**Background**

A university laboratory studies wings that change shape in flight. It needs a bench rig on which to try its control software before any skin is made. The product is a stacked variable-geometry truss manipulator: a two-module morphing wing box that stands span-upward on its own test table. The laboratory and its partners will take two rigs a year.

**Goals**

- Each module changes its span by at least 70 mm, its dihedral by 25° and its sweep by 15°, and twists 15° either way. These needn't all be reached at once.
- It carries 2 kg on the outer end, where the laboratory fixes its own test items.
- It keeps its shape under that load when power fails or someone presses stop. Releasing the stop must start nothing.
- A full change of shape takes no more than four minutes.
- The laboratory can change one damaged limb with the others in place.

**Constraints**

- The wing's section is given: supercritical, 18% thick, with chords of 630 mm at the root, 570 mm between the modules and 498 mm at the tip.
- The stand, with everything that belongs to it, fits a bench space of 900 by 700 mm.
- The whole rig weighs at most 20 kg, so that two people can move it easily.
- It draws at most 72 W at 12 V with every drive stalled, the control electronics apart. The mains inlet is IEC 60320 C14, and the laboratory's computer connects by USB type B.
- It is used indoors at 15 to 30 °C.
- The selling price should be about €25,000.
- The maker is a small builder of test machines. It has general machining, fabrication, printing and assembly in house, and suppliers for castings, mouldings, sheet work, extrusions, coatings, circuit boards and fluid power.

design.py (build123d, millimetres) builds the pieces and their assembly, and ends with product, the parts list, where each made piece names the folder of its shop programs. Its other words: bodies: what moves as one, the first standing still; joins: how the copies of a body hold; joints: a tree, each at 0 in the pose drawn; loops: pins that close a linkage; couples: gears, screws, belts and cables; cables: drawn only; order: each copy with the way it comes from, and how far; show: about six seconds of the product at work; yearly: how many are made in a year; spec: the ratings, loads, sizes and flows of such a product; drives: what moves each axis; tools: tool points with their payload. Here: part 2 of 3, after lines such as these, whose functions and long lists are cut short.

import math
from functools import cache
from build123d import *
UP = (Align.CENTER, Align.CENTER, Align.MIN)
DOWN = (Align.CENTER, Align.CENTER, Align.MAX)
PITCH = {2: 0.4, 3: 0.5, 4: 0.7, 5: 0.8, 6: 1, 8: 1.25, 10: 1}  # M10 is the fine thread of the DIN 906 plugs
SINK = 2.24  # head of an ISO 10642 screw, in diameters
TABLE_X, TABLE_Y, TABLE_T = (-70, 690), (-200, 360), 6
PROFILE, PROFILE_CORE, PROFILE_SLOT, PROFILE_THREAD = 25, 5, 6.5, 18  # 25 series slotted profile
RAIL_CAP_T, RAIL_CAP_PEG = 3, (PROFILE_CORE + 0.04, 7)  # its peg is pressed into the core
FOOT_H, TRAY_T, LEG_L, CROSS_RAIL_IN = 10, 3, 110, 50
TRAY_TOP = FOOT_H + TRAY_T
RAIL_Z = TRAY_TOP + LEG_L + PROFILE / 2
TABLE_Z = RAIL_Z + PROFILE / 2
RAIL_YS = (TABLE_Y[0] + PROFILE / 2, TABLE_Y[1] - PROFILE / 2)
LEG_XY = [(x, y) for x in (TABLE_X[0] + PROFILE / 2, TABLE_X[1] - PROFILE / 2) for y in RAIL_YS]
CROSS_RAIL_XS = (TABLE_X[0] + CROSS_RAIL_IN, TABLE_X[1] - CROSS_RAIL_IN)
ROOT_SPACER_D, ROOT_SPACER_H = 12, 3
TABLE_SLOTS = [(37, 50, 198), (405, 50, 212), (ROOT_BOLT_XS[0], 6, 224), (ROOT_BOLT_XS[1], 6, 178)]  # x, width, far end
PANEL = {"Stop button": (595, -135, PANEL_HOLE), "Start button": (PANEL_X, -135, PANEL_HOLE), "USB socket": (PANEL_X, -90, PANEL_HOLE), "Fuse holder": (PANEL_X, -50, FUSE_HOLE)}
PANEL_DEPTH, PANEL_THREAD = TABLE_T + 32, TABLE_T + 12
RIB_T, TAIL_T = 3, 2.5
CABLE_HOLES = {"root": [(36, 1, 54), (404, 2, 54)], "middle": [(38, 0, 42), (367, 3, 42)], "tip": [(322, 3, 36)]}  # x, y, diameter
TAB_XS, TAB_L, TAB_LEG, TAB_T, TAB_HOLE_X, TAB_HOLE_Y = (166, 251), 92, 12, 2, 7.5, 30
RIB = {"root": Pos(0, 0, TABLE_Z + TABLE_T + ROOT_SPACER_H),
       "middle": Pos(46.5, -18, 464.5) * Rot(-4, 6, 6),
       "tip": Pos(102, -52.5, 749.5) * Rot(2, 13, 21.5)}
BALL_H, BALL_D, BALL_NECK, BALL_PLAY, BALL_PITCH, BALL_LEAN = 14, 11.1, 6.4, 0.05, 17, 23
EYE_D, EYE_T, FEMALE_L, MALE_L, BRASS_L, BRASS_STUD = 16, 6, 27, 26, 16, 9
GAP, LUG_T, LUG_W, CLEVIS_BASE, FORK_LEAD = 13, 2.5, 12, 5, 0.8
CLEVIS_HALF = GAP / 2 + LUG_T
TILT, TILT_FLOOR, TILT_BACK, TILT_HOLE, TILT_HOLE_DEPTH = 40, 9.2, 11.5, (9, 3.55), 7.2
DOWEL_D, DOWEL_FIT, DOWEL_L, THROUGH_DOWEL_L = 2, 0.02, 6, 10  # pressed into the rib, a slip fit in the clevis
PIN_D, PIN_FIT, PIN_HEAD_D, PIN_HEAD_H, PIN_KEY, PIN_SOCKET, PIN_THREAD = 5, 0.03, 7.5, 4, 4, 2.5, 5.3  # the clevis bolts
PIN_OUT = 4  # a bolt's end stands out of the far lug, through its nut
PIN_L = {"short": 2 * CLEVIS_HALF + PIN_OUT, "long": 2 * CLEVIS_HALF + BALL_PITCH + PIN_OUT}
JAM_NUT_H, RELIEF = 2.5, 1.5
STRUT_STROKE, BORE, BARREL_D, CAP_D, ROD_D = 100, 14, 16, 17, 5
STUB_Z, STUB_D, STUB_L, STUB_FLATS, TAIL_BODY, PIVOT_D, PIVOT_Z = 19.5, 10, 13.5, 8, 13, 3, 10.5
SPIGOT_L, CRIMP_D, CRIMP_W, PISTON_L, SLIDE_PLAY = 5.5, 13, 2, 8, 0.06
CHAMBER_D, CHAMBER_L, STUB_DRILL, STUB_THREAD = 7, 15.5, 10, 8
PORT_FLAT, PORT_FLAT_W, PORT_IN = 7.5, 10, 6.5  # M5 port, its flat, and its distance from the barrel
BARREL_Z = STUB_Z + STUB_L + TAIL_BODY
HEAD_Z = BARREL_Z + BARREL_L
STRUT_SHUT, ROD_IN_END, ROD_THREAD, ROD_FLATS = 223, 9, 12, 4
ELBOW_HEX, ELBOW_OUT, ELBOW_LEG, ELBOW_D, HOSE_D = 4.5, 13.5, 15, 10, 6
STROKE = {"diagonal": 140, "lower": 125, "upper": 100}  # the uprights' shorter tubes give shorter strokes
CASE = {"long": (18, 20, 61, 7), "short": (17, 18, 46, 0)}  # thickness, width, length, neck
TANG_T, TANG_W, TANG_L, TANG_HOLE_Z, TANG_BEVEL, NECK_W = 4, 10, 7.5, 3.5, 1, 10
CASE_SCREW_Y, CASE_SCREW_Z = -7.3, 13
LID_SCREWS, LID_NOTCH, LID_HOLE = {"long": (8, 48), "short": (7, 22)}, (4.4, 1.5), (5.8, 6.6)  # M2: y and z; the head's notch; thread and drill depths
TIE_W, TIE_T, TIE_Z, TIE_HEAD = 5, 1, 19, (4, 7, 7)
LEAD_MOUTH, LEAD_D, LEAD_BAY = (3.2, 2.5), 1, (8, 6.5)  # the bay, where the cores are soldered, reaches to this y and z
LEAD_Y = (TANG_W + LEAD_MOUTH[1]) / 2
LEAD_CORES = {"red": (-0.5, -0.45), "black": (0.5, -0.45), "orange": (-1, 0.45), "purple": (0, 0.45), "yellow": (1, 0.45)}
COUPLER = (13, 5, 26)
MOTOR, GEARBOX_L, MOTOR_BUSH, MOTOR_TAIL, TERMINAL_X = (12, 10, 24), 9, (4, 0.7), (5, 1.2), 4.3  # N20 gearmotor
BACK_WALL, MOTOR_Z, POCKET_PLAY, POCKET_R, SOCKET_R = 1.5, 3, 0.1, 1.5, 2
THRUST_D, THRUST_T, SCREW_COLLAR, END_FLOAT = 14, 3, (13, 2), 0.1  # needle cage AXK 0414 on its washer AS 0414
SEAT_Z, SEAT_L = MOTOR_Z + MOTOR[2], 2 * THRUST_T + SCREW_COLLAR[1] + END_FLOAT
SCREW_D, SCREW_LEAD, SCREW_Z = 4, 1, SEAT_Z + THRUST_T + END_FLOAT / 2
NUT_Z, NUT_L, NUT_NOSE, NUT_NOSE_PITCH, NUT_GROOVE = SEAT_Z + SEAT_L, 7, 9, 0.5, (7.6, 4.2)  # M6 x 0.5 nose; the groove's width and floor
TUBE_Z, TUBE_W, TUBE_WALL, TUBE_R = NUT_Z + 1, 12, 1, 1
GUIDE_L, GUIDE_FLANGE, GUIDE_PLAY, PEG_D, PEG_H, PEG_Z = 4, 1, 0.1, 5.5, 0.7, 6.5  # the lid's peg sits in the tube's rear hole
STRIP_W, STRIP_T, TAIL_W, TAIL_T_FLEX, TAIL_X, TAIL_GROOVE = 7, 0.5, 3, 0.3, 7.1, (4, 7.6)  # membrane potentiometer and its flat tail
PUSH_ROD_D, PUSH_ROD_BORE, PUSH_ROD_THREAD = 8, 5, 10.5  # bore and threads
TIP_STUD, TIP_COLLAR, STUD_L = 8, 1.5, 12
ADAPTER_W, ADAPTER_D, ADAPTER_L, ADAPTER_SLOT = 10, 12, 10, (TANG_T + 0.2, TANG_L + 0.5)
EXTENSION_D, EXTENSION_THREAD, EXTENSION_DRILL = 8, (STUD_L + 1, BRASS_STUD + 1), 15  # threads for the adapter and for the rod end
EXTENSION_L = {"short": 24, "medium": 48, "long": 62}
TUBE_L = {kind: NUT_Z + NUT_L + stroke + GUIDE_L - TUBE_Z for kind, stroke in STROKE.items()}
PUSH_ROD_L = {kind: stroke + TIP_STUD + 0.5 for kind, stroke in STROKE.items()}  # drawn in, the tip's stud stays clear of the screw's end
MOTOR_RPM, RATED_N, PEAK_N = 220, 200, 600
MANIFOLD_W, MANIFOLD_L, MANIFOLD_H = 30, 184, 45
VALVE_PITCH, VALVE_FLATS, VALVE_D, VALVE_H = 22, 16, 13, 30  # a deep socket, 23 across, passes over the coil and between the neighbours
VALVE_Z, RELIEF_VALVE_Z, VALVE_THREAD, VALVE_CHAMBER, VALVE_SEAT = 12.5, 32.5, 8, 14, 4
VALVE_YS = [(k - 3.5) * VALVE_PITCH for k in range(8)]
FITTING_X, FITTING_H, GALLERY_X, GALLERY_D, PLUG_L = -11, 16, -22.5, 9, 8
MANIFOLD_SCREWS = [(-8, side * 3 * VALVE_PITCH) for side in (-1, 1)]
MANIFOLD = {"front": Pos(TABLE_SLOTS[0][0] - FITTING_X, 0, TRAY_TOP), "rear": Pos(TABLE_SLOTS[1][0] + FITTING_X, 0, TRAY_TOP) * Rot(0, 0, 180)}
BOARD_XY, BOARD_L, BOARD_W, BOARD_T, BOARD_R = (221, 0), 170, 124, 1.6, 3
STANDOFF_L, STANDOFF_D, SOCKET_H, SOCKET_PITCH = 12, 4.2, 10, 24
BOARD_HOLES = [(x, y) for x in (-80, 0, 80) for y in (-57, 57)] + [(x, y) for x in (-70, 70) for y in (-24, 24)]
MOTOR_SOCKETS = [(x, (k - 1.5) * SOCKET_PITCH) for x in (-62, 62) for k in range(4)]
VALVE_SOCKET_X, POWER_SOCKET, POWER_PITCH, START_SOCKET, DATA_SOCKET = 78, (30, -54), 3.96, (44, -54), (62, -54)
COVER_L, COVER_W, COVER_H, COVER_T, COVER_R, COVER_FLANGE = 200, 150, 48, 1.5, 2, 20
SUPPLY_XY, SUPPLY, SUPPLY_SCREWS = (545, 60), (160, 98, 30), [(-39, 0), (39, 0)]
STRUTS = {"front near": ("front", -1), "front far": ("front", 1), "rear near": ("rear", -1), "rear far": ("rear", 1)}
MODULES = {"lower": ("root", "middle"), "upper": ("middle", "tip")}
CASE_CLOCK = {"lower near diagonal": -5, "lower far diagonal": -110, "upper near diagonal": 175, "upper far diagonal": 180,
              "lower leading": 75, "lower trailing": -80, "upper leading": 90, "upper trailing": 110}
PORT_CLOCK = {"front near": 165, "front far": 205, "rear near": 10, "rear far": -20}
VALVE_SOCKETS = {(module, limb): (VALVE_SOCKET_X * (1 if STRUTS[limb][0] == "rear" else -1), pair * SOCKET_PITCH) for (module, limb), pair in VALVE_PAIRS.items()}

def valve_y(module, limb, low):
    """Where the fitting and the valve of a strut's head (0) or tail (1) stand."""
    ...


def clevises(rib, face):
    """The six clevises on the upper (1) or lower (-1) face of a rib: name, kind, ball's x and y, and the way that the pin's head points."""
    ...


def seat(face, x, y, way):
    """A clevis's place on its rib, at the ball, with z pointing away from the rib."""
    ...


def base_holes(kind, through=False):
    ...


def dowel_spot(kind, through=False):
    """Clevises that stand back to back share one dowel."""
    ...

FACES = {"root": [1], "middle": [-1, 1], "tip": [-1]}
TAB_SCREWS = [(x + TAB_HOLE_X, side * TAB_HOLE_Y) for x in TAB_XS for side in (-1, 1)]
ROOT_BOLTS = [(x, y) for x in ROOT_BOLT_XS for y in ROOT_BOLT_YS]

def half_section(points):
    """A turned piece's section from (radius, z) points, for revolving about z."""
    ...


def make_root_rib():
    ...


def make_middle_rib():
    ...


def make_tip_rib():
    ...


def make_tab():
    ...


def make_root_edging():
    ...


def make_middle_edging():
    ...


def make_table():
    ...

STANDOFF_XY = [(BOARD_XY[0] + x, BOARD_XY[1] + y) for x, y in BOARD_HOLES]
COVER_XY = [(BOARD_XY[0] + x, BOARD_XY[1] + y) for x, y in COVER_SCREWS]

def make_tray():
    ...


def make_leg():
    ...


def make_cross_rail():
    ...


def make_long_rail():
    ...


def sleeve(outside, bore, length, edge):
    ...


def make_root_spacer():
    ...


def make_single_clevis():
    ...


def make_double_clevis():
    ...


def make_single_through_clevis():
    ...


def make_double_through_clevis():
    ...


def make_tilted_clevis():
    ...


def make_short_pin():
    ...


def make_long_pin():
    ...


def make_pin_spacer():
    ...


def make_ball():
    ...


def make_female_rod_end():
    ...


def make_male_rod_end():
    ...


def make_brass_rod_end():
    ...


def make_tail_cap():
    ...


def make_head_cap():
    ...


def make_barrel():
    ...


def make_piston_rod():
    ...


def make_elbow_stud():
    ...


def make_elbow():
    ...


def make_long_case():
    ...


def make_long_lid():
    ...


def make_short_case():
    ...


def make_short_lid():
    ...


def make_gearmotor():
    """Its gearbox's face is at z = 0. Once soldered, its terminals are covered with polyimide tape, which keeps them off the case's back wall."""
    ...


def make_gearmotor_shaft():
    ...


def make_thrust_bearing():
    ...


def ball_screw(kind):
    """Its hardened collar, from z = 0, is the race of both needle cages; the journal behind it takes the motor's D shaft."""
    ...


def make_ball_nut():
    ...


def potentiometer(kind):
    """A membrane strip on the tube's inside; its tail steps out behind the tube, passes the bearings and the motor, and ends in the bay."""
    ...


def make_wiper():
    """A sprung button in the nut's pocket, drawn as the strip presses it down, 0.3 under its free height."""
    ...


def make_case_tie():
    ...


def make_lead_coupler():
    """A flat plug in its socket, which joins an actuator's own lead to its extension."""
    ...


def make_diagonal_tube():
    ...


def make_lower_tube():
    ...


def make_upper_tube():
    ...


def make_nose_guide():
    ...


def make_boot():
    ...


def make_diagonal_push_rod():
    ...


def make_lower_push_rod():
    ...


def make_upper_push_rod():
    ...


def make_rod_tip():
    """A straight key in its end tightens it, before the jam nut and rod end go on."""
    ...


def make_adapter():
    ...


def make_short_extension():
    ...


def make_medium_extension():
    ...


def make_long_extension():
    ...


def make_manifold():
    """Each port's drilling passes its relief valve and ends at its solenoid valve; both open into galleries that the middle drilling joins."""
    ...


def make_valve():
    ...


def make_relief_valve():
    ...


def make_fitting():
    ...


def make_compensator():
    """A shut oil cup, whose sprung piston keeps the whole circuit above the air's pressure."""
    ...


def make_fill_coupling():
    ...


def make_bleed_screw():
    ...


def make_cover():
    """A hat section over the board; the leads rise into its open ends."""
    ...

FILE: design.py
def make_board():
    with BuildPart() as board:
        with BuildSketch():
            RectangleRounded(BOARD_L, BOARD_W, BOARD_R)
            with Locations(*BOARD_HOLES):
                Circle(3.2 / 2, mode=Mode.SUBTRACT)
            with Locations(POWER_SOCKET), GridLocations(POWER_PITCH, 1, 2, 1):
                Circle(1.7 / 2, mode=Mode.SUBTRACT)
        extrude(amount=BOARD_T)
    return board.part


def socket(poles, pitch, wide):
    """A keyed header with its plug in it; the poles lie along y."""
    with BuildPart() as plug:
        Box(wide, (poles + 1) * pitch, 7, align=UP)
        Box(wide - 1.6, (poles + 0.7) * pitch, SOCKET_H, align=UP)
        with Locations((wide / 2 - 0.8, 0, 0)):
            Box(1.2, pitch, SOCKET_H, align=UP)  # the key
    return plug.part


def make_motor_plug():
    return socket(5, 2.5, 5.8)


def make_valve_plug():
    return socket(2, 2.5, 5.8)


def make_start_plug():
    return socket(3, 2.5, 5.8)


def make_data_plug():
    return socket(6, 2.5, 5.8)


def make_power_plug():
    return socket(2, POWER_PITCH, 8.5)


def make_supply():
    length, width, height = SUPPLY
    with BuildPart() as supply:
        Box(length, width, height, align=UP)
        with Locations((length / 2, 0, height / 2)):
            Box(24, 24, 18, mode=Mode.SUBTRACT)  # IEC 60320 C14 inlet
        with Locations((-15, 0, height)), GridLocations(10, 1, 10, 1):
            Box(3, width - 30, 2, mode=Mode.SUBTRACT)
        with Locations(*SUPPLY_SCREWS):
            Cylinder(3 / 2, 5, align=UP, mode=Mode.SUBTRACT)  # M3
    return supply.part


def panel_part(d, head):
    """What stands in a hole of the table: its body and thread below z = 0, and the section of its head."""
    r = d / 2
    with BuildPart() as part:
        revolve(half_section([(0, -PANEL_DEPTH), (0.8 * r, -PANEL_DEPTH), (0.8 * r, -PANEL_THREAD), (r, -PANEL_THREAD), (r, 0), *head]), Axis.Z)
    return part.part


def make_stop_button():
    return panel_part(22, [(15, 0), (15, 8), (9, 8), (9, 14), (20, 16), (20, 22), (14, 27), (0, 28)])


def make_start_button():
    return panel_part(22, [(14.5, 0), (14.5, 8), (13, 10), (11, 10), (11, 8), (0, 8)])


def make_usb_socket():
    with BuildPart() as usb:
        add(panel_part(22, [(14, 0), (14, 2), (13, 3), (0, 3)]))
        with Locations((0, 0, 3)):
            Box(8.45, 7.78, 9, align=DOWN, mode=Mode.SUBTRACT)  # USB 2.0 type B
    return usb.part


def make_fuse_holder():
    return panel_part(12, [(8, 0), (8, 3), (6, 3), (6, 11), (5, 12), (0, 12)])


def make_foot():
    with BuildPart() as foot:
        revolve(half_section([(0, -FOOT_H), (11, -FOOT_H), (12.5, 0), (3, 0), (3, 15), (0, 15)]), Axis.Z)  # M6 stud
    return foot.part


def make_rail_cap():
    with BuildPart() as cap:
        Box(PROFILE, PROFILE, RAIL_CAP_T, align=UP)
        chamfer(cap.edges().filter_by(Axis.Z) + cap.edges().group_by(Axis.Z)[-1], 1)
        Cylinder(RAIL_CAP_PEG[0] / 2, RAIL_CAP_PEG[1], align=DOWN)
        chamfer(cap.edges().sort_by(Axis.Z)[0], 0.6)
    return cap.part


# ---------------------------------------------------------------- standard parts

def socket_screw(head, d, length, key):
    with BuildPart() as screw:
        revolve(half_section([*head, (d / 2, 0.12 * d - length), (0.38 * d, -length), (0, -length)]), Axis.Z)
        with BuildSketch(Plane.XY.offset(head[0][1])):
            RegularPolygon(key / 2, 6, major_radius=False)
        extrude(amount=-0.42 * d, mode=Mode.SUBTRACT)
    return screw.part


def countersunk_screw(d, length):
    return socket_screw([(0, 0), (SINK * d / 2, 0), (d / 2, (1 - SINK) * d / 2)], d, length, {3: 2, 6: 4}[d])


def button_screw(d, length):
    r, h = {3: 2.85, 4: 3.8, 6: 5.25}[d], 0.55 * d
    return socket_screw([(0, h), (0.5 * r, h), (0.8 * r, 0.65 * h), (r, 0.2 * h), (r, 0), (d / 2, 0)], d, length, {3: 2, 4: 2.5, 6: 4}[d])


def make_root_screw():
    return socket_screw([(0, 5), (3.85, 5), (4.25, 4.5), (4.25, 0), (2.5, 0)], 5, 20, 4)


def pan_screw(d, length):
    h = {2: 1.6, 2.5: 2.1}[d]
    with BuildPart() as screw:
        revolve(half_section([(0, h), (0.6 * d, h), (d, 0.45 * h), (d, 0), (d / 2, 0), (d / 2, 0.12 * d - length), (0.38 * d, -length), (0, -length)]), Axis.Z)
        with Locations((0, 0, h)):
            Box(d, 0.24 * d, 0.55 * h, align=DOWN, mode=Mode.SUBTRACT)
            Box(0.24 * d, d, 0.55 * h, align=DOWN, mode=Mode.SUBTRACT)
    return screw.part


def make_gallery_plug():
    return socket_screw([(0, 0), (5, 0)], 10, PLUG_L, 5)


def hex_nut(d, flats, height):
    with BuildPart() as nut:
        with BuildSketch():
            RegularPolygon(flats / 2, 6, major_radius=False)
            Circle(d / 2, mode=Mode.SUBTRACT)
        extrude(amount=height)
    return nut.part


def make_root_nut():
    with BuildPart() as nut:
        add(hex_nut(5, 8, 4.7))
        with Locations((0, 0, 4.7)):
            Cone(3.75, 3.2, 1.5, align=UP)  # the nylon insert
        Hole(5 / 2)
    return nut.part


def make_dowel(length):
    with BuildPart() as dowel:
        Cylinder(DOWEL_D / 2, length, align=UP)
        chamfer(dowel.edges().filter_by(GeomType.CIRCLE), 0.2)
    return dowel.part


# ---------------------------------------------------------------- where everything stands

FORK_WAY = 18  # a rod end's way into its fork, at assembly
MOVED_FIRST = {"lower rear near": {"lower rear near ball.lean": -17, "lower front near ball.tilt": -12, "lower front far": 20},
               "lower leading": {"lower rear near": 10, "lower rear far": 10},
               "upper front near": {"upper far diagonal": 25, "upper trailing": 15, "upper rear far": 10},
               "upper leading": {"upper rear near": 30, "upper rear near ball.lean": -5},
               "upper near diagonal": {"upper far diagonal": 30}}
places, bodies = {}, {"base": []}
joins, joints, loops, couples, drives, order, cables = [], [], [], [], [], [], []
BODY = {"root": "base", "middle": "middle rib", "tip": "tip rib"}
FLIP = Rot(180, 0, 0)


def stand(piece, body, place):
    """Notes a copy of a piece, and gives its name."""
    places.setdefault(piece, []).append(place)
    bodies.setdefault(body, []).append(name := f"{piece}-{len(places[piece])}")
    return name


def point(frame, x=0, y=0, z=0):
    return (frame * Pos(x, y, z)).position


def way(frame, x=0, y=0, z=1):
    return (point(frame, x, y, z) - frame.position).normalized()


def step(names, direction=None, travel=20):
    names = [names] if isinstance(names, str) else list(names)
    return {"put": names} if direction is None else {"put": names, "from": direction, "travel": travel}


def along(start, end, toward):
    """A frame at start whose z points to end, and whose x is as near as it can be to toward."""
    z = (end - start).normalized()
    return Location(Plane(start, toward - z * toward.dot(z), z))


def ball_seats(rib, face):
    """The frame of each limb's ball on one face of a rib; its x is the pin."""
    seats = {}
    for name, kind, x, y, turn in clevises(rib, face):
        frame, spar = RIB[rib] * seat(face, x, y, turn), name.split()[0]
        if kind == "tilted":
            seats["far diagonal" if (spar == "front") == (face > 0) else "near diagonal"] = frame * Rot(0, -TILT, 0)
        else:
            seats[f"{spar} {'near' if y < 0 else 'far'}"] = frame
        if kind == "double":
            seats["leading" if spar == "front" else "trailing"] = frame * Pos(BALL_PITCH, 0, 0)
    return seats


def rod_end(piece, body, rib, ball, other):
    """A rod end on the ball's pin, with its shank toward the limb's other end."""
    frame = along(ball.position, other.position, way(ball, 1, 0, 0))
    return [stand(piece, body, frame), stand(piece.replace("rod end", "ball"), BODY[rib], ball)]


def link(name, case, rod, ribs, ends, travel, **held):
    """The ball, slide and ball of one limb; the near front strut carries the outer rib in the tree of joints."""
    a, b = ends[0].position, ends[1].position
    axis, swing = (b - a).normalized(), [-BALL_LEAN, BALL_LEAN]  # a rod end really leans so far from square to its pin, and turns further about the pin
    joints.append({"name": f"{name} ball", "type": "ball", "on": BODY[ribs[0]], "moves": case, "at": a, "axis": axis, "range": swing})
    joints.append({"name": name, "type": "slide", "on": case, "moves": rod, "at": a, "axis": axis, "range": [round(v, 2) for v in travel], **held})
    if name in MOVED_FIRST:
        joints[-1]["after"] = MOVED_FIRST[name]
    if name.endswith("front near"):
        joints.append({"name": f"{name} head", "type": "ball", "on": rod, "moves": BODY[ribs[1]], "at": b, "axis": axis, "range": swing})
    else:
        loops.append({"between": [rod, BODY[ribs[1]]], "type": "ball", "at": b, "axis": axis})


def strut(name, ribs, foot, head, clock, hole):
    """One lockable strut, built as a group; gives its barrel's body and the mouths of its two elbows."""
    case, rod = f"{name} barrel", f"{name} rod"
    frame = along(foot.position, head.position, way(RIB[ribs[0]], 1, 0, 0)) * Rot(0, 0, clock)
    length = (head.position - foot.position).length
    out, up = length - STRUT_SHUT, way(frame)
    barrel, piston_rod = stand("Barrel", case, frame * Pos(0, 0, BARREL_Z)), stand("Piston rod", rod, frame * Pos(0, 0, BARREL_Z + SPIGOT_L + out))
    core = [step([barrel, stand("Tail cap", case, frame * Pos(0, 0, BARREL_Z) * FLIP), stand("Head cap", case, frame * Pos(0, 0, HEAD_Z)), piston_rod])]
    mouths = []
    for z in (HEAD_Z + PORT_IN, BARREL_Z - PORT_IN):
        port = frame * Pos(PORT_FLAT, 0, z) * Rot(0, 90, 0)
        if z < HEAD_Z:  # the lower elbow is swivelled toward the hole in the rib
            port = port * Rot(0, 0, 0.7 * math.degrees(math.atan2((hole - port.position).dot(way(port, 0, 1, 0)), (hole - port.position).dot(-up))))
        elbow = [stand("Elbow stud", case, port), stand("Elbow", case, port)]
        core.append(step(elbow, way(port), 6))
        joins.append([*elbow, "press"])  # captive on its stud, it swivels stiffly on an O-ring
        mouths.append(port * Pos(0, 0, ELBOW_OUT) * Rot(0, 90, 0) * Pos(0, 0, ELBOW_LEG))
    order.append({"group": f"{name} foot", "steps": [step(rod_end("Male rod end", case, ribs[0], foot, head)), step(stand("Jam nut", case, frame * Pos(0, 0, STUB_Z - JAM_NUT_H)), up, 10)]})
    end = [stand("Jam nut", rod, frame * Pos(0, 0, length - FEMALE_L - JAM_NUT_H)), *rod_end("Female rod end", rod, ribs[1], head, foot)]
    order.append({"group": name, "steps": [*core, step(f"@{name} foot", -up, 10), step(end[0], up, 14), step(end[1:], up, 12)]})
    link(name, case, rod, ribs, (foot, head), (-out, STRUT_STROKE - out), holds_by=[piston_rod, barrel])  # what holds it is the oil that two shut valves trap, not friction
    return case, mouths


def actuator(name, kind, ribs, back, front, rod_size=None):
    """One actuator, built as a group, with its case toward the ball at back; gives its case's body and frame."""
    case, rod, spindle = f"{name} case", f"{name} rod", f"{name} screw"
    size, title, tube_l = "long" if kind == "diagonal" else "short", kind.capitalize(), TUBE_L[kind]
    thick, _, _, neck = CASE[size]
    adapter_z = ADAPTER_L + (BRASS_L + EXTENSION_L[rod_size] if rod_size else FEMALE_L + JAM_NUT_H + RELIEF)
    frame = along(back.position, front.position, Vector(1, 0, 0)) * Rot(0, 0, CASE_CLOCK[name]) * Pos(0, 0, adapter_z + neck)
    at, ahead, side = lambda z: frame * Pos(0, 0, z), way(frame), way(frame, 1, 0, 0)
    tip_z = (front.position - frame.position).length - FEMALE_L - JAM_NUT_H - RELIEF - TIP_COLLAR
    out, whole = tip_z - PUSH_ROD_L[kind] - NUT_L - NUT_Z, tube_l + NUT_Z
    screw, nut, wiper = stand(f"{title} ball screw", spindle, at(SCREW_Z)), stand("Ball nut", rod, at(NUT_Z + out)), stand("Wiper", rod, at(NUT_Z + out))
    tube, guide, strip = stand(f"{title} tube", case, at(TUBE_Z)), stand("Nose guide", case, at(TUBE_Z + tube_l)), stand(f"{title} potentiometer", case, frame)
    push, motor = stand(f"{title} push rod", rod, at(NUT_Z + NUT_L + out)), [stand("Gearmotor", case, at(SEAT_Z)), stand("Gearmotor shaft", spindle, at(SEAT_Z))]
    joins.extend([[guide, tube, "glue"], [strip, tube, "glue"]])  # epoxy; the strip has its own adhesive. Screw, bearings and tube get silicone grease
    order.append({"group": f"{name} tube", "steps": [step(tube), step(strip, -ahead, whole), step(guide, ahead, GUIDE_L + 1)]})
    order.append({"group": f"{name} drive", "steps": [
        step(screw), step(stand("Thrust bearing", case, at(NUT_Z - THRUST_T)), ahead, whole), step(nut, ahead, whole), step(wiper, side, 3), step(push, ahead, whole),
        step(f"@{name} tube", ahead, whole + out + NUT_Z), step(stand("Thrust bearing", case, at(SEAT_Z)), -ahead, SEAT_Z + 3), step(motor, -ahead, SEAT_Z + 3)]})
    screw_y, screw_z = LID_SCREWS[size]
    steps = [step(shell := stand(f"{size.capitalize()} case", case, frame)), step(f"@{name} drive", -side, 16), step(stand(f"{size.capitalize()} lid", case, frame), -side, 10),
             step([stand("Lid screw", case, frame * Pos(LID_NOTCH[1] - thick / 2, y, screw_z) * Rot(0, -90, 0)) for y in (-screw_y, screw_y)], -side, 14)]
    if size == "long":
        cross = frame * Pos(0, CASE_SCREW_Y, CASE_SCREW_Z) * Rot(0, 90, 0)
        steps += [step(stand("Case screw", case, cross * Pos(0, 0, thick / 2)), side, 22), step(stand("Case nut", case, cross * Pos(0, 0, -thick / 2) * FLIP), -side, 4)]
    fork_at = at(-neck) * Rot(0, 0, 180 if side.Y > 0 else 0) * FLIP
    steps += [step(stand("Adapter", case, fork_at), -ahead, 10),
              step(stand("Adapter screw", case, fork_at * Pos(ADAPTER_W / 2, 0, TANG_HOLE_Z) * Rot(0, 90, 0)), way(fork_at, 1, 0, 0), 12)]
    if size == "long":
        steps += [step(stand(f"{rod_size.capitalize()} extension", case, fork_at * Pos(0, 0, ADAPTER_L)), -ahead, 13), step(rod_end("Brass rod end", case, ribs[0], back, front), -ahead, 11)]
    else:
        steps += [step(stand("Jam nut", case, fork_at * Pos(0, 0, ADAPTER_L + RELIEF)), -ahead, 13), step(rod_end("Female rod end", case, ribs[0], back, front), -ahead, 11)]
    if name == "lower far diagonal":
        steps.append(step(boot := stand("Boot", case, at(TUBE_Z + tube_l + GUIDE_FLANGE)), ahead, out + 25))
        joins.append([boot, tube, "glue"])
    if name == "upper near diagonal":
        steps.append({"put": [tie := stand("Case tie", case, at(TIE_Z))], "in_place": "tied"})
        joins.append([tie, shell, "tie"])
    end = [stand("Rod tip", rod, at(tip_z)), stand("Jam nut", rod, at(tip_z + TIP_COLLAR + RELIEF)), *rod_end("Female rod end", rod, ribs[1], front, back)]
    order.append({"group": name, "steps": [*steps, step(end[0], ahead, 7), step(end[1], ahead, 13), step(end[2:], ahead, 11)]})
    link(name, case, rod, ribs, (back, front), (-out, STROKE[kind] - out))
    joints.append({"name": spindle, "type": "hinge", "on": case, "moves": spindle, "at": at(SCREW_Z).position, "axis": ahead})
    couples.append({"follows": spindle, "drive": name, "ratio": -360 / SCREW_LEAD, "between": [screw, nut], "unit": True})
    drives.append({"joint": name, "by": motor, "rated": RATED_N, "peak": PEAK_N, "speed": round(MOTOR_RPM * SCREW_LEAD / 60, 1)})  # it has no brake; without current its gearing holds about 100 N
    return case, frame


def clevis_set(rib, face):
    """The clevises of one face: for each its frame and the steps that put its dowel, itself, its screws and its pin."""
    found = {}
    for name, kind, x, y, turn in clevises(rib, face):
        level, body = RIB[rib] * seat(face, x, y, turn), BODY[rib]
        frame, span = level * Rot(0, -TILT, 0) if kind == "tilted" else level, BALL_PITCH * (kind == "double")
        shared, under = rib == "middle" and kind != "tilted", level * Pos(*dowel_spot(kind), -BALL_H - RIB_T)
        through = shared and face > 0
        block = step(stand(f"{kind.capitalize()} {'through ' * through}clevis", body, frame), way(level), 6)
        pins = [step(stand("Pin spacer", body, frame * Pos((GAP - BALL_PLAY) / 2, 0, 0) * Rot(0, 90, 0)), way(frame, 0, 1 if turn == 0 else -1, 0), 12)] if span else []
        bolt = step(stand("Long pin" if span else "Short pin", body, frame * Pos(span + CLEVIS_HALF, 0, 0) * Rot(0, 90, 0)), way(frame, 1, 0, 0), PIN_L["long" if span else "short"] + 1)
        nut = stand("Pin nut", body, frame * Pos(-CLEVIS_HALF, 0, 0) * Rot(0, -90, 0) * Rot(0, 0, 30))
        if name == "rear strut":  # next to the tilted clevis, the nut is held in from the side and the bolt is screwed into it
            pins += [step(nut, way(RIB[rib], 0, -face, 0), 14), bolt]
        elif kind == "tilted":  # the nut slides in along the rib
            pins += [bolt, {"put": [nut], "path": [way(frame, -1, 0, 0) * PIN_OUT, way(level, -1, 0, 0) * 16]}]
        else:
            pins += [bolt, step(nut, way(frame, -1, 0, 0), PIN_OUT + 0.2)]
        if through:
            dowels, screws = [], [step(stand("Through screw", body, level * Pos(u, v, CLEVIS_BASE - BALL_H)), way(level), 30) for u, v in base_holes(kind, True)]
        elif shared:
            dowels, screws = [stand("Through dowel", body, under * Pos(0, 0, (RIB_T - THROUGH_DOWEL_L) / 2))], []
        else:
            dowels, screws = [stand("Dowel", body, under)], [step(stand("Clevis screw", body, level * Pos(u, v, -BALL_H - RIB_T) * FLIP), -way(level), 10) for u, v in base_holes(kind)]
        found[name] = {"frame": frame, "kind": kind, "dowels": dowels, "fitting": [block, *screws], "pins": pins}
    return found


def rib_group(rib):
    """A rib as it leaves the bench: dowels pressed in, clevises screwed on, the tilted ones first, and edging fitted. The near diagonal brings its upper clevis with it."""
    body, frame, normal = BODY[rib], RIB[rib], way(RIB[rib])
    plate, sets = stand(f"{rib.capitalize()} rib", body, frame), [c for face in FACES[rib] for c in fixed[rib, face].values()]
    joins.extend([name, plate, "press"] for c in sets for name in c["dowels"])
    sets = [c for c in sets if c is not fixed.get((rib, -1), {}).get("front diagonal")]
    dowels = [name for c in sets for name in c["dowels"]]
    steps = [step(plate), step(dowels, normal, 10), *(s for c in sorted(sets, key=lambda c: c["kind"] != "tilted") for s in c["fitting"])]
    if rib != "tip":
        steps.append(step([stand(f"{rib.capitalize()} edging", body, frame * Pos(x, y)) for x, y, _ in CABLE_HOLES[rib]], normal, 8))
    return {"group": f"{rib} rib", "steps": steps}


# The stand
ZUP, ZDOWN = Vector(0, 0, 1), Vector(0, 0, -1)
order += [step(tray := stand("Tray", "base", Pos(0, 0, FOOT_H))), step(standoffs := [stand("Standoff", "base", Pos(x, y, FOOT_H)) for x, y in STANDOFF_XY], ZDOWN, 15)]
joins += [[name, tray, "press"] for name in standoffs]  # self-clinching: their heads, sunk into the tray, aren't drawn
BOARD = Pos(*BOARD_XY, FOOT_H + STANDOFF_L)
board, on_board = stand("Board", "base", BOARD), lambda x, y: BOARD * Pos(x, y, BOARD_T)
plugs = ([stand("Motor plug", "base", on_board(*spot)) for spot in MOTOR_SOCKETS] + [stand("Valve plug", "base", on_board(*spot)) for spot in VALVE_SOCKETS.values()]
         + [stand(name, "base", on_board(*spot) * Rot(0, 0, 90)) for name, spot in (("Power plug", POWER_SOCKET), ("Start plug", START_SOCKET), ("Data plug", DATA_SOCKET))])
joins += [[name, board, "solder"] for name in plugs]  # only the header is soldered; the lead's plug, drawn in one with it, pulls off
order += [{"group": "controller", "steps": [step(board), step(plugs, ZUP, 5)]}, step("@controller", ZUP), step([stand("Board screw", "base", on_board(*spot)) for spot in BOARD_HOLES], ZUP, 8)]
order += [step(stand("Cover", "base", Pos(*BOARD_XY, TRAY_TOP)), ZUP, 50), step([stand("Cover screw", "base", Pos(x, y, TRAY_TOP + COVER_T)) for x, y in COVER_XY], ZUP, 8)]
for spar, frame in MANIFOLD.items():
    gallery_end = lambda side, z: Pos(point(frame, GALLERY_X, 0, z)) * Pos(0, side * MANIFOLD_L / 2, 0) * Rot(-90 * side, 0, 0)
    ends = [("Gallery plug", -1, VALVE_Z), ("Gallery plug", 1, VALVE_Z), ("Fill coupling", -1, RELIEF_VALVE_Z), ("Compensator", 1, RELIEF_VALVE_Z)]
    order += [{"group": f"{spar} manifold", "steps": [
        step(stand("Manifold", "base", frame)), *(step(stand(piece, "base", gallery_end(side, z)), Vector(0, side, 0), 10) for piece, side, z in ends),
        *(step([stand(piece, "base", frame * Pos(0, y, z) * Rot(0, 90, 0)) for y in VALVE_YS], way(frame, 1, 0, 0), 20) for piece, z in (("Relief valve", RELIEF_VALVE_Z), ("Valve", VALVE_Z))),
        step([stand("Fitting", "base", frame * Pos(FITTING_X, y, MANIFOLD_H)) for y in VALVE_YS], ZUP, 6), step(stand("Bleed screw", "base", frame * Pos(GALLERY_X, 0, MANIFOLD_H)), ZUP, 6)]},
        step(f"@{spar} manifold", ZUP), step([stand("Manifold screw", "base", frame * Pos(x, y, -TRAY_T) * FLIP) for x, y in MANIFOLD_SCREWS], ZDOWN, 12)]
SUPPLY_AT, PANEL_AT = Pos(*SUPPLY_XY, TRAY_TOP), {piece: Pos(x, y, TABLE_Z + TABLE_T) for piece, (x, y, _) in PANEL.items()}
order += [step(stand("Supply", "base", SUPPLY_AT), ZUP), step([stand("Board screw", "base", SUPPLY_AT * Pos(x, y, -TRAY_T) * FLIP) for x, y in SUPPLY_SCREWS], ZDOWN, 8),
          step([stand("Leg", "base", Pos(x, y, TRAY_TOP)) for x, y in LEG_XY], ZUP), step([stand("Foot", "base", Pos(x, y, FOOT_H)) for x, y in LEG_XY], ZDOWN)]
rails = [step(stand("Long rail", "base", Pos(TABLE_X[0], RAIL_YS[0], RAIL_Z) * Rot(0, 90, 0))),
         step([stand("Cross rail", "base", Pos(x, TABLE_Y[0] + PROFILE, RAIL_Z) * Rot(-90, 0, 0)) for x in CROSS_RAIL_XS], Vector(0, 1, 0)),
         step(stand("Long rail", "base", Pos(TABLE_X[0], RAIL_YS[1], RAIL_Z) * Rot(0, 90, 0)), Vector(0, 1, 0))]
rails += [step([stand("Rail screw", "base", Pos(x, y, RAIL_Z) * Rot(-90 * side, 0, 0)) for x in CROSS_RAIL_XS], Vector(0, side, 0), 42) for y, side in zip(TABLE_Y, (-1, 1))]
for rail, y in zip(("Long rail-1", "Long rail-2"), RAIL_YS):
    for x, side in zip(TABLE_X, (-1, 1)):
        rails.append(step(rail_cap := stand("Rail cap", "base", Pos(x, y, RAIL_Z) * Rot(0, 90 * side, 0)), Vector(side, 0, 0), 9))
        joins.append([rail_cap, rail, "press"])
order += [{"group": "frame", "steps": rails}, step("@frame", ZUP)]

# The root rib, bolted to the table
fixed = {(rib, face): clevis_set(rib, face) for rib in FACES for face in FACES[rib]}
ROOT, MIDDLE, TIP = RIB["root"], RIB["middle"], RIB["tip"]
order += [rib_group("root"),
          {"group": "table", "steps": [
              step(stand("Table", "base", Pos(0, 0, TABLE_Z))),
              *(s for piece, place in PANEL_AT.items() for s in (step(stand(piece, "base", place), ZUP, 42),
                                                                 step(stand("Fuse nut" if piece == "Fuse holder" else "Stop nut", "base", place * Pos(0, 0, -TABLE_T) * FLIP), ZDOWN, 35))),
              step([stand("Root spacer", "base", ROOT * Pos(x, y, -ROOT_SPACER_H)) for x, y in ROOT_BOLTS], ZUP, 5), step("@root rib", ZUP),
              step([stand("Root screw", "base", ROOT * Pos(x, y, RIB_T)) for x, y in ROOT_BOLTS], ZUP, 22),
              step([stand("Root washer", "base", Pos(x, y, TABLE_Z - 1)) for x, y in ROOT_BOLTS], ZDOWN, 10), step([stand("Root nut", "base", Pos(x, y, TABLE_Z - 1) * FLIP) for x, y in ROOT_BOLTS], ZDOWN, 10)]},
          step("@table", ZUP, 50), step([stand("Table screw", "base", Pos(x, y, TABLE_Z + TABLE_T)) for x, y in LEG_XY], ZUP, 47)]

# The two modules: the limbs are pinned to the inner rib and held upright in a jig; the finished outer rib comes down and then slants in,
# square to the pins of the uprights and the far diagonal; the near diagonal's clevis is dowelled and screwed to it from above, and the outer pins go in last
hose_ends, lead_ends = {}, {}
for module, (inner, outer) in MODULES.items():
    feet, heads = ball_seats(inner, 1), ball_seats(outer, -1)
    below, above = fixed[inner, 1], fixed[outer, -1]
    for limb, (spar, _) in STRUTS.items():
        hole = point(RIB[inner], *CABLE_HOLES[inner][spar == "rear"][:2])
        hose_ends[module, limb] = strut(f"{module} {limb}", (inner, outer), feet[limb], heads[limb], PORT_CLOCK[limb], hole)
    for limb, rod_size in (("near diagonal", "medium"), ("far diagonal", "long")):
        lead_ends[module, limb] = actuator(f"{module} {limb}", "diagonal", (inner, outer), feet[limb], heads[limb], rod_size if module == "lower" else "short")
    for limb in ("leading", "trailing"):
        lead_ends[module, limb] = actuator(f"{module} {limb}", module, (outer, inner), heads[limb], feet[limb])
    order.append(step(f"@{module} leading", way(RIB[inner]), 16))
    for limb, foot in (("far diagonal", "front diagonal"), ("near diagonal", "rear diagonal")):
        order += [step(f"@{module} {limb}", way(below[foot]["frame"]), 16), *below[foot]["pins"]]
    order.append(step(f"@{module} trailing", way(RIB[inner]), 16))
    for spar in ("front", "rear"):
        order += [*(step(f"@{module} {spar} {side}", way(RIB[inner]), 16) for side in ("far", "near")), *below[f"{spar} pair"]["pins"], *below[f"{spar} strut"]["pins"]]
    normal, slant = way(RIB[outer]), way(RIB[outer], 1, 0, 0).cross(way(heads["far diagonal"], 1, 0, 0)).normalized()
    brought = above["front diagonal"]
    block, *screws = brought["fitting"]
    order += [step(block["put"], -way(brought["frame"]), FORK_WAY), *brought["pins"], rib_group(outer),
              {"put": [f"@{outer} rib"], "path": [slant * math.copysign(FORK_WAY, slant.dot(normal)), normal * 40]},
              step(brought["dowels"], normal, 8), *screws, *(s for c in above.values() if c is not brought for s in c["pins"])]
order += [step([stand("Tab", BODY["middle"], MIDDLE * Pos(x, 0, RIB_T)) for x in TAB_XS], way(MIDDLE), 5),
          step([stand("Tab screw", BODY["middle"], MIDDLE * Pos(x, y, RIB_T + TAB_T)) for x, y in TAB_SCREWS], way(MIDDLE), 7)]

# ---------------------------------------------------------------- tubes and leads
# 12 V, 10 A: supply > 7.5 A fuse in the table > stop button > power plug > relay on the board > motors and valves, 6 A at most.
# The relay pulls in on the start button and holds itself, both only while the controller arms it. The stop button, a mains failure or a reset drops it,
# which stops the motors and locks every strut; the controller senses the dead rail and clears its outputs, and releasing the button starts nothing.
# 5 V, 0.1 A: the controller's regulator or the PC, each through a blocking diode; it feeds the shift registers and, through a 0.1 A resettable fuse, the potentiometers.
# Commands: USB socket in the table > its serial bridge > data lead > data plug.
# Motors 1 to 8 (0.25 A at 200 N, 0.75 A at stall): a DRV8871 bridge each, limited to 0.58 A, and a resettable fuse that holds 0.25 A and trips within seconds of a stall;
# poles 1 and 2 of the motor plug, the red and black cores of the lead. The controller also stops a motor whose length stands still for 0.3 s.
# Potentiometers 1 to 8: analogue inputs A0 to A7, pulled down so that a broken wiper reads out of range; poles 3 to 5, the orange, purple and yellow cores.
# Valves (0.083 A): the two of a strut share one MOSFET, flyback diode, 0.35 A resettable fuse and valve plug, from which a red and a black core run to each.
# Mains stays inside the supply's insulating case, behind its own fuse; its lead is the laboratory's.
# Oil: each port's red tube (nylon 6 x 4, 27 bar) ends at its own valve; open, the valves join both chambers to the galleries and the compensator, which takes
# the 8 ml that four rods displace and keeps the highest port, 0.06 bar above it, over the air's pressure. Shut, a chamber is limited by its own relief valve
# to 20 bar, which is 269 N of pull or 308 N of push; 2 kg asks 220 N at most. Tubes and fittings bear 25 bar or more, valves and cylinders 34.
# Filling, on the finished rig: with all valves open the circuit is pumped down to 1 mbar at the fill coupling, and degassed oil is let in until the compensator is half full.

def cable(d, finish, stops):
    """Stops are (body, point) or (body, point, direction); without a direction it follows its neighbours."""
    cables.append({"d": d, "finish": finish, "through": [[body, at, heading] for body, at, heading in headed(stops)]})


def headed(stops):
    ahead = lambda k: (stops[k + 1][1] - stops[k][1]).normalized()
    return [(s[0], s[1], (s[2] if len(s) > 2 else ahead(k - 1) + ahead(k)).normalized()) for k, s in enumerate(stops)]


def in_hole(rib, spar, inward, y, z=RIB_T / 2):
    """A point in a rib's cable hole, so far toward the struts and across from its middle."""
    x0, y0, _ = CABLE_HOLES[rib][spar == "rear"]
    return BODY[rib], point(RIB[rib], x0 + (inward if spar == "front" else -inward), y0 + y, z)


# Each tube's place in the middle and the root hole (toward the struts, across)
HOSE_WAYS = {("upper", 0): ((4, 4), (-3, 3.5)), ("upper", 1): ((10, 7.5), (3, 7)), ("lower", 0): (None, (9.5, 3.5)), ("lower", 1): (None, (12, 13))}
LOOP_X, LOOP_Y = {"upper": 0, "lower": 14}, {"upper": 150, "lower": 105}
LOOP_Z, BIGHT_Y, DRIP_Y, ENTRY_Z = 119, 170, 110, TRAY_TOP + COVER_H - 9

for (module, limb), (barrel_body, mouths) in hose_ends.items():
    spar, side = STRUTS[limb]
    for low, mouth in enumerate(mouths):
        upper, root = HOSE_WAYS[module, low]
        stops = [(barrel_body, point(mouth, z=-8), way(mouth)), (barrel_body, point(mouth, z=1), way(mouth))]
        if upper:
            body, at = in_hole("middle", spar, upper[0], side * upper[1])
            stops.append((body, at, way(MIDDLE, 0, 0, -1) * 0.3 + (at - stops[-1][1]).normalized()))
        body, at = in_hole("root", spar, root[0], side * root[1])
        stops.append((body, at, ZDOWN * 0.6 + (at - stops[-1][1]).normalized()))
        end = Vector(TABLE_SLOTS[spar == "rear"][0], valve_y(module, limb, low), TRAY_TOP + MANIFOLD_H + FITTING_H)
        # A loop under the table pays out as the lower module spans and the struts lean; the upper tubes loop outward and the lower ones inward
        out = Vector(-1 if spar == "front" else 1, 0, 0) * (1 if upper else -1)
        across, x, z = Vector(0, side, 0), end.X + out.X * LOOP_X[module], LOOP_Z - (HOSE_D + 1) * (1 - low)
        stops += [("base", Vector(at.X, at.Y + side * 40, z), across), ("base", Vector(x, side * LOOP_Y[module], z - 3) + out * 32, out),
                  ("base", Vector(x, side * (LOOP_Y[module] - 38), z - 8) + out * 66, -across), ("base", end + out * 32 + ZUP * 28, -out)]
        cable(HOSE_D, "red plastic", [*stops, ("base", end + ZUP, ZDOWN), ("base", end + ZDOWN * 8, ZDOWN)])

# Each lead: its spar, its way from the case, its place in the root hole, and its plug counted from the near side
contacts = []
free, on_middle = lambda *p: ("base", Vector(*p)), lambda *p: (BODY["middle"], point(MIDDLE, *p))


def coupled(stop, heading, turn):
    """A lead's coupler, which hangs at that stop; gives the stops at its two ends, and between them where its contacts meet."""
    body, frame = stop[0], along(stop[1], stop[1] + Vector(heading), Vector(1, 0, 0)) * Rot(0, 0, turn)
    order.append({"put": [stand("Lead coupler", body, frame)], "in_place": "threaded"})
    contacts.append(frame.position)
    return [(body, point(frame, z=end * COUPLER[2] / 2), way(frame)) for end in (-1, 0, 1)]


LEAD_WAYS = {
    ("lower", "far diagonal"): ("front", [free(155, -2, 216), free(138, -18, 208), free(108, -44, 204), free(80, -53, 196), free(54, -33, 181)], (3, -19), 0),
    ("upper", "leading"): ("front", [on_middle(92, -41, 238), on_middle(89, -30, 230), on_middle(86, -23, 196), on_middle(72, -12, 110), in_hole("middle", "front", -1, -10),
                                     *coupled((BODY["middle"], Vector(77, -28, 414)), (-2, 0, -10), 70), free(56, -33, 346), free(33, -28, 290), free(1, -30, 242), free(-8, -28, 208), free(5, -20, 181)], (-12, -12), 1),
    ("lower", "leading"): ("front", [free(126, -32, 416), free(117, -25, 412), free(100, -22, 385), free(70, -22, 315), free(44, -22, 283), free(28, -12, 250), free(27, -14, 222), *coupled(free(35, -17, 194), (4, 0, -10), 0)], (1, -13), 2),
    ("upper", "far diagonal"): ("front", [on_middle(128, 0, 42), on_middle(100, -4, 28), on_middle(68, 0, 22), in_hole("middle", "front", 12, 0), free(84, -22, 400),
                                          *coupled(("lower front near barrel", Vector(66, -24, 331)), (-2, 0, -10), 70), free(42, -12, 262), free(24, 6, 210)], (-7, 14), 3),
    ("lower", "near diagonal"): ("rear", [free(304, -18, 216), free(326, -10, 194), free(360, -6, 184), free(390, -19, 182)], (-1, -18), 0),
    ("lower", "trailing"): ("rear", [free(359, -11, 394), free(366, -1, 389), free(368, 6, 350), free(374, -8, 285), free(404, -17, 228), free(414, -16, 194)], (-10, -12), 1),
    ("upper", "near diagonal"): ("rear", [on_middle(265, -41, 48), on_middle(273, -35, 34), on_middle(288, -13, 24), on_middle(312, 0, 24), on_middle(340, 2, 18), in_hole("middle", "rear", 12, 0),
                                          free(409, -4, 361), *coupled(("lower rear near barrel", Vector(410, -14, 284)), (0, 0, -1), 70), free(417, -6, 215)], (-15, 0), 2),
    ("upper", "trailing"): ("rear", [on_middle(272, 10, 224), on_middle(273, 21, 214), on_middle(291, 27, 170), on_middle(328, 12, 100), in_hole("middle", "rear", -2, 10), free(414, 24, 361), free(413, 16, 230)], (-9, 13), 3),
}
for key, (spar, hanging, root, number) in LEAD_WAYS.items():
    case_body, frame = lead_ends[key]
    inward, socket_at = 1 if spar == "front" else -1, MOTOR_SOCKETS[number + 4 * (spar == "rear")]
    back, plug, height = way(frame, 0, 0, -1), point(on_board(*socket_at), z=SOCKET_H), 60 + 5 * number
    hole = in_hole("root", spar, *root)
    lane = BOARD_XY[0] - inward * (COVER_L / 2 + 24 - 4 * number)
    # A bight pays out as both modules span, and a drip loop lies before the cover
    bight = [free(hole[1].X + 15 * inward, hole[1].Y + 40, height + 35), (*free((hole[1].X + lane) / 2, BIGHT_Y, height), Vector(inward, 0, 0)),
             (*free(lane, DRIP_Y, TRAY_TOP + 8), Vector(0, -1, 0)), (*free(lane, plug.Y + 22, ENTRY_Z), Vector(0, -1, 0)), (*free(plug.X - 16 * inward, plug.Y + 4, ENTRY_Z), Vector(inward, 0, 0))]
    stops = headed([(case_body, point(frame, 0, LEAD_Y, -4), back), *hanging, (*hole, ZDOWN), *bight, ("base", plug, ZDOWN)])
    for colour, (x, y) in LEAD_CORES.items():
        across, core = way(frame, 1, 0, 0), [(case_body, point(frame, x, LEAD_Y + y, MOTOR_Z), back)]
        if y < 0:  # the motor's two cores come from its terminals, the others from the potentiometer's tail
            core = [(case_body, point(frame, math.copysign(TERMINAL_X, x), 0.75, MOTOR_Z - 0.7), way(frame, 0, 1, 0)), (case_body, point(frame, x, LEAD_Y + y, 0.5), back)]
        for body, at, heading in stops:
            before = core[-1][2]  # the cores keep their places in the lead as it turns
            across = across - (before + heading) * (across.dot(heading) / (1 + before.dot(heading)))
            core.append((body, at + across * x + across.cross(heading) * y, heading))
            if at in contacts:
                cable(LEAD_D, f"{colour} plastic", core)
                core = core[-1:]
        cable(LEAD_D, f"{colour} plastic", core)

for (module, limb), socket_at in VALVE_SOCKETS.items():
    frame, plug = MANIFOLD[STRUTS[limb][0]], point(on_board(*socket_at), z=SOCKET_H)
    ahead, side = way(frame, -1, 0, 0), STRUTS[limb][1]
    for low in (0, 1):
        coil = point(frame, VALVE_H, 0, VALVE_Z) + Vector(0, valve_y(module, limb, low), 0)
        for pole, colour in ((Vector(0, -1.25, 0), "red"), (Vector(0, 1.25, 0), "black")):
            start = plug + pole + ahead * (low - 0.5) * LEAD_D
            cable(LEAD_D, f"{colour} plastic", [("base", start, ZUP), ("base", start + ahead * 14 + Vector(0, side * (6 * low - 3), 11), ahead), ("base", coil + pole, ahead)])

WEST, FRONT_LANE = Vector(-1, 0, 0), -150
outlet = lambda y: ("base", point(SUPPLY_AT, -SUPPLY[0] / 2, y, SUPPLY[2] / 2), WEST)
terminal = lambda piece, y, heading: ("base", point(PANEL_AT[piece], 0, y, -PANEL_DEPTH), heading)


def to_board(socket_at, pole, y, height):
    """A wire's way from the front lane, in under the cover, to one pole of a plug."""
    plug = point(on_board(*socket_at), pole, 0, SOCKET_H)
    return [(*free(400, FRONT_LANE + y, height), WEST), (*free(BOARD_XY[0] + COVER_L / 2, plug.Y + y, height), WEST), (*free(plug.X + 16, plug.Y + y, height), WEST), ("base", plug, ZDOWN)]


cable(2.8, "red plastic", [outlet(-30), free(447, 10, 30), free(480, -25, 34), free(635, -46, 70), terminal("Fuse holder", 2.5, ZUP)])
cable(2.8, "red plastic", [terminal("Fuse holder", -2.5, ZDOWN), free(640, -80, 82), terminal("Stop button", 4, ZUP)])
cable(2.8, "red plastic", [terminal("Stop button", -4, ZDOWN), free(540, -145, 62), *to_board(POWER_SOCKET, -POWER_PITCH / 2, 3, ENTRY_Z + 4)])
cable(2.8, "black plastic", [outlet(-22), free(440, 10, 35), free(445, -105, 50), *to_board(POWER_SOCKET, POWER_PITCH / 2, 6, ENTRY_Z + 1)])
for pole in (-1, 1):
    cable(LEAD_D, "blue plastic", [terminal("Start button", 4 * pole, ZDOWN), free(620, -155 + pole, 55), *to_board(START_SOCKET, 2.5 * pole, pole - 4, ENTRY_Z + 1)])
cable(4, "grey plastic", [terminal("USB socket", 0, ZDOWN), free(620, -120, 48), *to_board(DATA_SOCKET, 0, 0, ENTRY_Z - 5)])

# The controller moves a module with its near, its far or its rear struts locked, and shuts all four before it changes the pair or rests. It never takes the front
# pair, which is next to a dead point when the tip is twisted, nor a crossed pair, which doubles the actuators' load.
# With 2 kg the actuators carry 100 N at 18 degrees of dihedral a module and 145 N at 30; it refuses a stage that asks more than their rated 200 N, or brings two limbs together.
# With four struts shut they carry under 40 N even there, so the wing stays up without current.
# The struts have no sensors: each is homed by running it out against its head cap, and reckoned on from the actuators' lengths.
SHOWN = ("front near", "rear near", "leading", "trailing", "near diagonal", "far diagonal")
STAGES = {"home": ((0, 0, 0, 0, 0, 0), (0, 0, 0, 0, 0, 0)),
          "bent up": ((11, 11, 9, 13, 11, -5), (21, 20, 13, 21, 5, 11)),  # from and to home with the far struts of both modules locked
          "bent down": ((11, 11, 7, 8, 27, 16), (21, 20, 16, 24, 18, 35)),  # from and to bent up with the near struts locked
          "spanned": ((28, 28, 25, 29, 34, 15), (36, 34, 29, 39, 24, 35)),  # from and to bent down with the far struts locked
          "swept": ((-24, 28, -23, 28, 22, -15), (-4, 34, -10, 38, 21, 5))}  # from and to spanned with the rear struts locked


def stage(name, seconds):
    return {"move": {f"{module} {limb}": stroke for module, strokes in zip(MODULES, STAGES[name]) for limb, stroke in zip(SHOWN, strokes)}, "seconds": seconds}


def copies(piece, shape):
    return [place * shape for place in places[piece]]


if __name__ == "__main__":
    ball = make_ball()
    assembly = Compound(children=[
        *copies("Root rib", make_root_rib()),  # Root rib
        *copies("Middle rib", make_middle_rib()),  # Middle rib
        *copies("Tip rib", make_tip_rib()),  # Tip rib
        *copies("Table", make_table()),  # Table
        *copies("Tray", make_tray()),  # Tray
        *copies("Tab", make_tab()),  # Tab
        *copies("Long rail", make_long_rail()),  # Long rail
        *copies("Cross rail", make_cross_rail()),  # Cross rail
        *copies("Leg", make_leg()),  # Leg
        *copies("Root spacer", make_root_spacer()),  # Root spacer
        *copies("Single clevis", make_single_clevis()),  # Single clevis
        *copies("Double clevis", make_double_clevis()),  # Double clevis
        *copies("Single through clevis", make_single_through_clevis()),  # Single through clevis
        *copies("Double through clevis", make_double_through_clevis()),  # Double through clevis
        *copies("Tilted clevis", make_tilted_clevis()),  # Tilted clevis
        *copies("Short pin", make_short_pin()),  # Short pin
        *copies("Long pin", make_long_pin()),  # Long pin
        *copies("Pin spacer", make_pin_spacer()),  # Pin spacer
        *copies("Tail cap", make_tail_cap()),  # Tail cap
        *copies("Head cap", make_head_cap()),  # Head cap
        *copies("Barrel", make_barrel()),  # Barrel
        *copies("Piston rod", make_piston_rod()),  # Piston rod
        *copies("Long case", make_long_case()),  # Long case
        *copies("Short case", make_short_case()),  # Short case
        *copies("Long lid", make_long_lid()),  # Long lid
        *copies("Short lid", make_short_lid()),  # Short lid
        *copies("Lid screw", pan_screw(2, 12)),  # Lid screw
        *copies("Gearmotor", make_gearmotor()),  # Gearmotor
        *copies("Gearmotor shaft", make_gearmotor_shaft()),  # Gearmotor shaft
        *copies("Thrust bearing", make_thrust_bearing()),  # Thrust bearing
        *copies("Diagonal ball screw", ball_screw("diagonal")),  # Diagonal ball screw
        *copies("Lower ball screw", ball_screw("lower")),  # Lower ball screw
        *copies("Upper ball screw", ball_screw("upper")),  # Upper ball screw
        *copies("Ball nut", make_ball_nut()),  # Ball nut
        *copies("Diagonal potentiometer", potentiometer("diagonal")),  # Diagonal potentiometer
        *copies("Lower potentiometer", potentiometer("lower")),  # Lower potentiometer
        *copies("Upper potentiometer", potentiometer("upper")),  # Upper potentiometer
        *copies("Wiper", make_wiper()),  # Wiper
        *copies("Nose guide", make_nose_guide()),  # Nose guide
        *copies("Boot", make_boot()),  # Boot
        *copies("Diagonal tube", make_diagonal_tube()),  # Diagonal tube
        *copies("Diagonal push rod", make_diagonal_push_rod()),  # Diagonal push rod
        *copies("Lower tube", make_lower_tube()),  # Lower tube
        *copies("Lower push rod", make_lower_push_rod()),  # Lower push rod
        *copies("Upper tube", make_upper_tube()),  # Upper tube
        *copies("Upper push rod", make_upper_push_rod()),  # Upper push rod
        *copies("Rod tip", make_rod_tip()),  # Rod tip
        *copies("Adapter", make_adapter()),  # Adapter
        *copies("Short extension", make_short_extension()),  # Short extension
        *copies("Medium extension", make_medium_extension()),  # Medium extension
        *copies("Long extension", make_long_extension()),  # Long extension
        *copies("Manifold", make_manifold()),  # Manifold
        *copies("Board", make_board()),  # Board
        *copies("Female rod end", make_female_rod_end()),  # Female rod end
        *copies("Female ball", ball),  # Female ball
        *copies("Male rod end", make_male_rod_end()),  # Male rod end
        *copies("Male ball", ball),  # Male ball
        *copies("Brass rod end", make_brass_rod_end()),  # Brass rod end
        *copies("Brass ball", ball),  # Brass ball
        *copies("Jam nut", hex_nut(5, 8, JAM_NUT_H)),  # Jam nut
        *copies("Pin nut", hex_nut(5, 8, JAM_NUT_H)),  # Pin nut
        *copies("Elbow stud", make_elbow_stud()),  # Elbow stud
        *copies("Elbow", make_elbow()),  # Elbow
        *copies("Adapter screw", button_screw(3, 10)),  # Adapter screw
        *copies("Case screw", pan_screw(2.5, 20)),  # Case screw
        *copies("Case nut", hex_nut(2.5, 5, 2)),  # Case nut
        *copies("Clevis screw", countersunk_screw(3, 8)),  # Clevis screw
        *copies("Through screw", countersunk_screw(3, 12)),  # Through screw
        *copies("Tab screw", button_screw(3, 5)),  # Tab screw
        *copies("Root edging", make_root_edging()),  # Root edging
        *copies("Middle edging", make_middle_edging()),  # Middle edging
        *copies("Root screw", make_root_screw()),  # Root screw
        *copies("Root washer", sleeve(10, 5.3, 1, 0)),  # Root washer
        *copies("Root nut", make_root_nut()),  # Root nut
        *copies("Table screw", countersunk_screw(6, 45)),  # Table screw
        *copies("Rail screw", button_screw(6, 40)),  # Rail screw
        *copies("Foot", make_foot()),  # Foot
        *copies("Rail cap", make_rail_cap()),  # Rail cap
        *copies("Standoff", sleeve(STANDOFF_D, 3, STANDOFF_L, 0)),  # Standoff
        *copies("Board screw", button_screw(3, 6)),  # Board screw
        *copies("Manifold screw", button_screw(4, 10)),  # Manifold screw
        *copies("Gallery plug", make_gallery_plug()),  # Gallery plug
        *copies("Valve", make_valve()),  # Valve
        *copies("Fitting", make_fitting()),  # Fitting
        *copies("Motor plug", make_motor_plug()),  # Motor plug
        *copies("Valve plug", make_valve_plug()),  # Valve plug
        *copies("Power plug", make_power_plug()),  # Power plug
        *copies("Supply", make_supply()),  # Supply
        *copies("Stop button", make_stop_button()),  # Stop button
        *copies("Stop nut", hex_nut(22, 27, 5)),  # Stop nut
        *copies("Cover", make_cover()),  # Cover
        *copies("Dowel", make_dowel(DOWEL_L)),  # Dowel
        *copies("Through dowel", make_dowel(THROUGH_DOWEL_L)),  # Through dowel
        *copies("Case tie", make_case_tie()),  # Case tie
        *copies("Lead coupler", make_lead_coupler()),  # Lead coupler
        *copies("Relief valve", make_relief_valve()),  # Relief valve
        *copies("Compensator", make_compensator()),  # Compensator
        *copies("Fill coupling", make_fill_coupling()),  # Fill coupling
        *copies("Bleed screw", make_bleed_screw()),  # Bleed screw
        *copies("Cover screw", button_screw(4, 6)),  # Cover screw
        *copies("Start plug", make_start_plug()),  # Start plug
        *copies("Data plug", make_data_plug()),  # Data plug
        *copies("Start button", make_start_button()),  # Start button
        *copies("USB socket", make_usb_socket()),  # USB socket
        *copies("Fuse holder", make_fuse_holder()),  # Fuse holder
        *copies("Fuse nut", hex_nut(12, 16, 4)),  # Fuse nut
    ])


def thread(male, d, start, end, pitch=None):
    return {"male": male, "d": d, "pitch": pitch or PITCH[d], "from": [0, 0, start], "to": [0, 0, end]}


def part_of(unit, material, finish, grams, *threads):
    return {"bought": unit, "finish": finish, "material": material, "grams": grams, **({"threads": list(threads)} if threads else {})}


def panel_thread(d):
    return {"male": True, "d": d, "pitch": 1, "from": [0, 0, -PANEL_THREAD], "to": [0, 0, -1]}


def push_rod_threads(kind):
    return [thread(False, 6, 0, PUSH_ROD_THREAD, NUT_NOSE_PITCH), thread(False, 6, PUSH_ROD_L[kind], PUSH_ROD_L[kind] - PUSH_ROD_THREAD)]


def strip_for(kind):
    return part_of(f"membrane potentiometer 10k, {STROKE[kind]} travel, {STRIP_W} wide, self-adhesive, with flat tail", "PET", "black plastic", 1) | {"flexible": True}


def made(name, material, finish, **more):
    return {name: {"folder": name.lower().replace(" ", "_"), "material": material, "finish": finish, **more}}


ALUMINIUM, STRONG, EXTRUDED, STAINLESS = "aluminium 6061-T6", "aluminium 7075-T6", "aluminium 6063-T6", "stainless steel 303"
GEARMOTOR = "N20 geared motor 12 V, 150:1 steel gears, 220 rpm, 0.044 N m rated, 0.177 N m and 0.75 A at stall, with its suppression capacitor, D shaft 3 x 4"
BALL_SCREW = "ball screw 4 x 1, hardened, 560 N dynamic and 790 N static, with collar and D socket, square nut with M6 x 0.5 nose; strokes 100, 125 and 140"
CYLINDER = "round-line hydraulic cylinder, double acting, 14 bore x 100 stroke, 34 bar, low-friction NBR lip seals, M5 ports, rod and tail"
PORT_THREAD = {"male": False, "d": 5, "pitch": PITCH[5], "from": [PORT_FLAT, 0, PORT_IN], "to": [CHAMBER_D / 2, 0, PORT_IN]}

product = {
    "name": "Stacked variable-geometry truss manipulator",
    "yearly": 2,
    "pieces": {
        **made("Root rib", STRONG, "aluminium"),
        **made("Middle rib", STRONG, "aluminium"),
        **made("Tip rib", STRONG, "aluminium"),
        **made("Table", ALUMINIUM, "aluminium"),
        **made("Tray", "aluminium 5052-H32", "aluminium"),
        **made("Tab", EXTRUDED, "aluminium"),
        **made("Long rail", EXTRUDED, "aluminium"),
        **made("Cross rail", EXTRUDED, "aluminium"),
        **made("Leg", EXTRUDED, "aluminium"),
        **made("Root spacer", ALUMINIUM, "aluminium"),
        **made("Single clevis", ALUMINIUM, "aluminium"),
        **made("Double clevis", STRONG, "aluminium"),
        **made("Single through clevis", ALUMINIUM, "aluminium"),
        **made("Double through clevis", STRONG, "aluminium"),
        **made("Tilted clevis", ALUMINIUM, "aluminium"),
        **made("Short pin", STAINLESS, "stainless steel", threads=[thread(True, 5, -PIN_L["short"], PIN_THREAD - PIN_L["short"])]),
        **made("Long pin", "stainless steel 17-4 PH H900", "stainless steel", threads=[thread(True, 5, -PIN_L["long"], PIN_THREAD - PIN_L["long"])]),
        **made("Pin spacer", STAINLESS, "stainless steel"),
        **made("Boot", "PA12", "black plastic"),
        **made("Rod tip", STAINLESS, "stainless steel", threads=[thread(True, 6, -TIP_STUD, -RELIEF)]),
        **made("Adapter", STRONG, "aluminium", threads=[thread(True, 5, ADAPTER_L + STUD_L, ADAPTER_L + RELIEF)]),
        **made("Short extension", ALUMINIUM, "aluminium", threads=[thread(False, 5, 0, EXTENSION_THREAD[0])]),
        **made("Medium extension", ALUMINIUM, "aluminium", threads=[thread(False, 5, 0, EXTENSION_THREAD[0])]),
        **made("Long extension", ALUMINIUM, "aluminium", threads=[thread(False, 5, 0, EXTENSION_THREAD[0])]),
        **made("Manifold", ALUMINIUM, "aluminium"),
        **made("Board", "FR4", "green plastic"),
        **made("Cover", "aluminium 5052-H32", "aluminium"),
        **made("Long case", ALUMINIUM, "black anodised"),
        **made("Long lid", ALUMINIUM, "black anodised"),
        **made("Short case", ALUMINIUM, "black anodised"),
        **made("Short lid", ALUMINIUM, "black anodised"),
        **made("Nose guide", "PA12", "black plastic"),
        **made("Diagonal tube", EXTRUDED, "aluminium"),
        **made("Lower tube", EXTRUDED, "aluminium"),
        **made("Upper tube", EXTRUDED, "aluminium"),
        **made("Diagonal push rod", ALUMINIUM, "aluminium", threads=push_rod_threads("diagonal")),
        **made("Lower push rod", ALUMINIUM, "aluminium", threads=push_rod_threads("lower")),
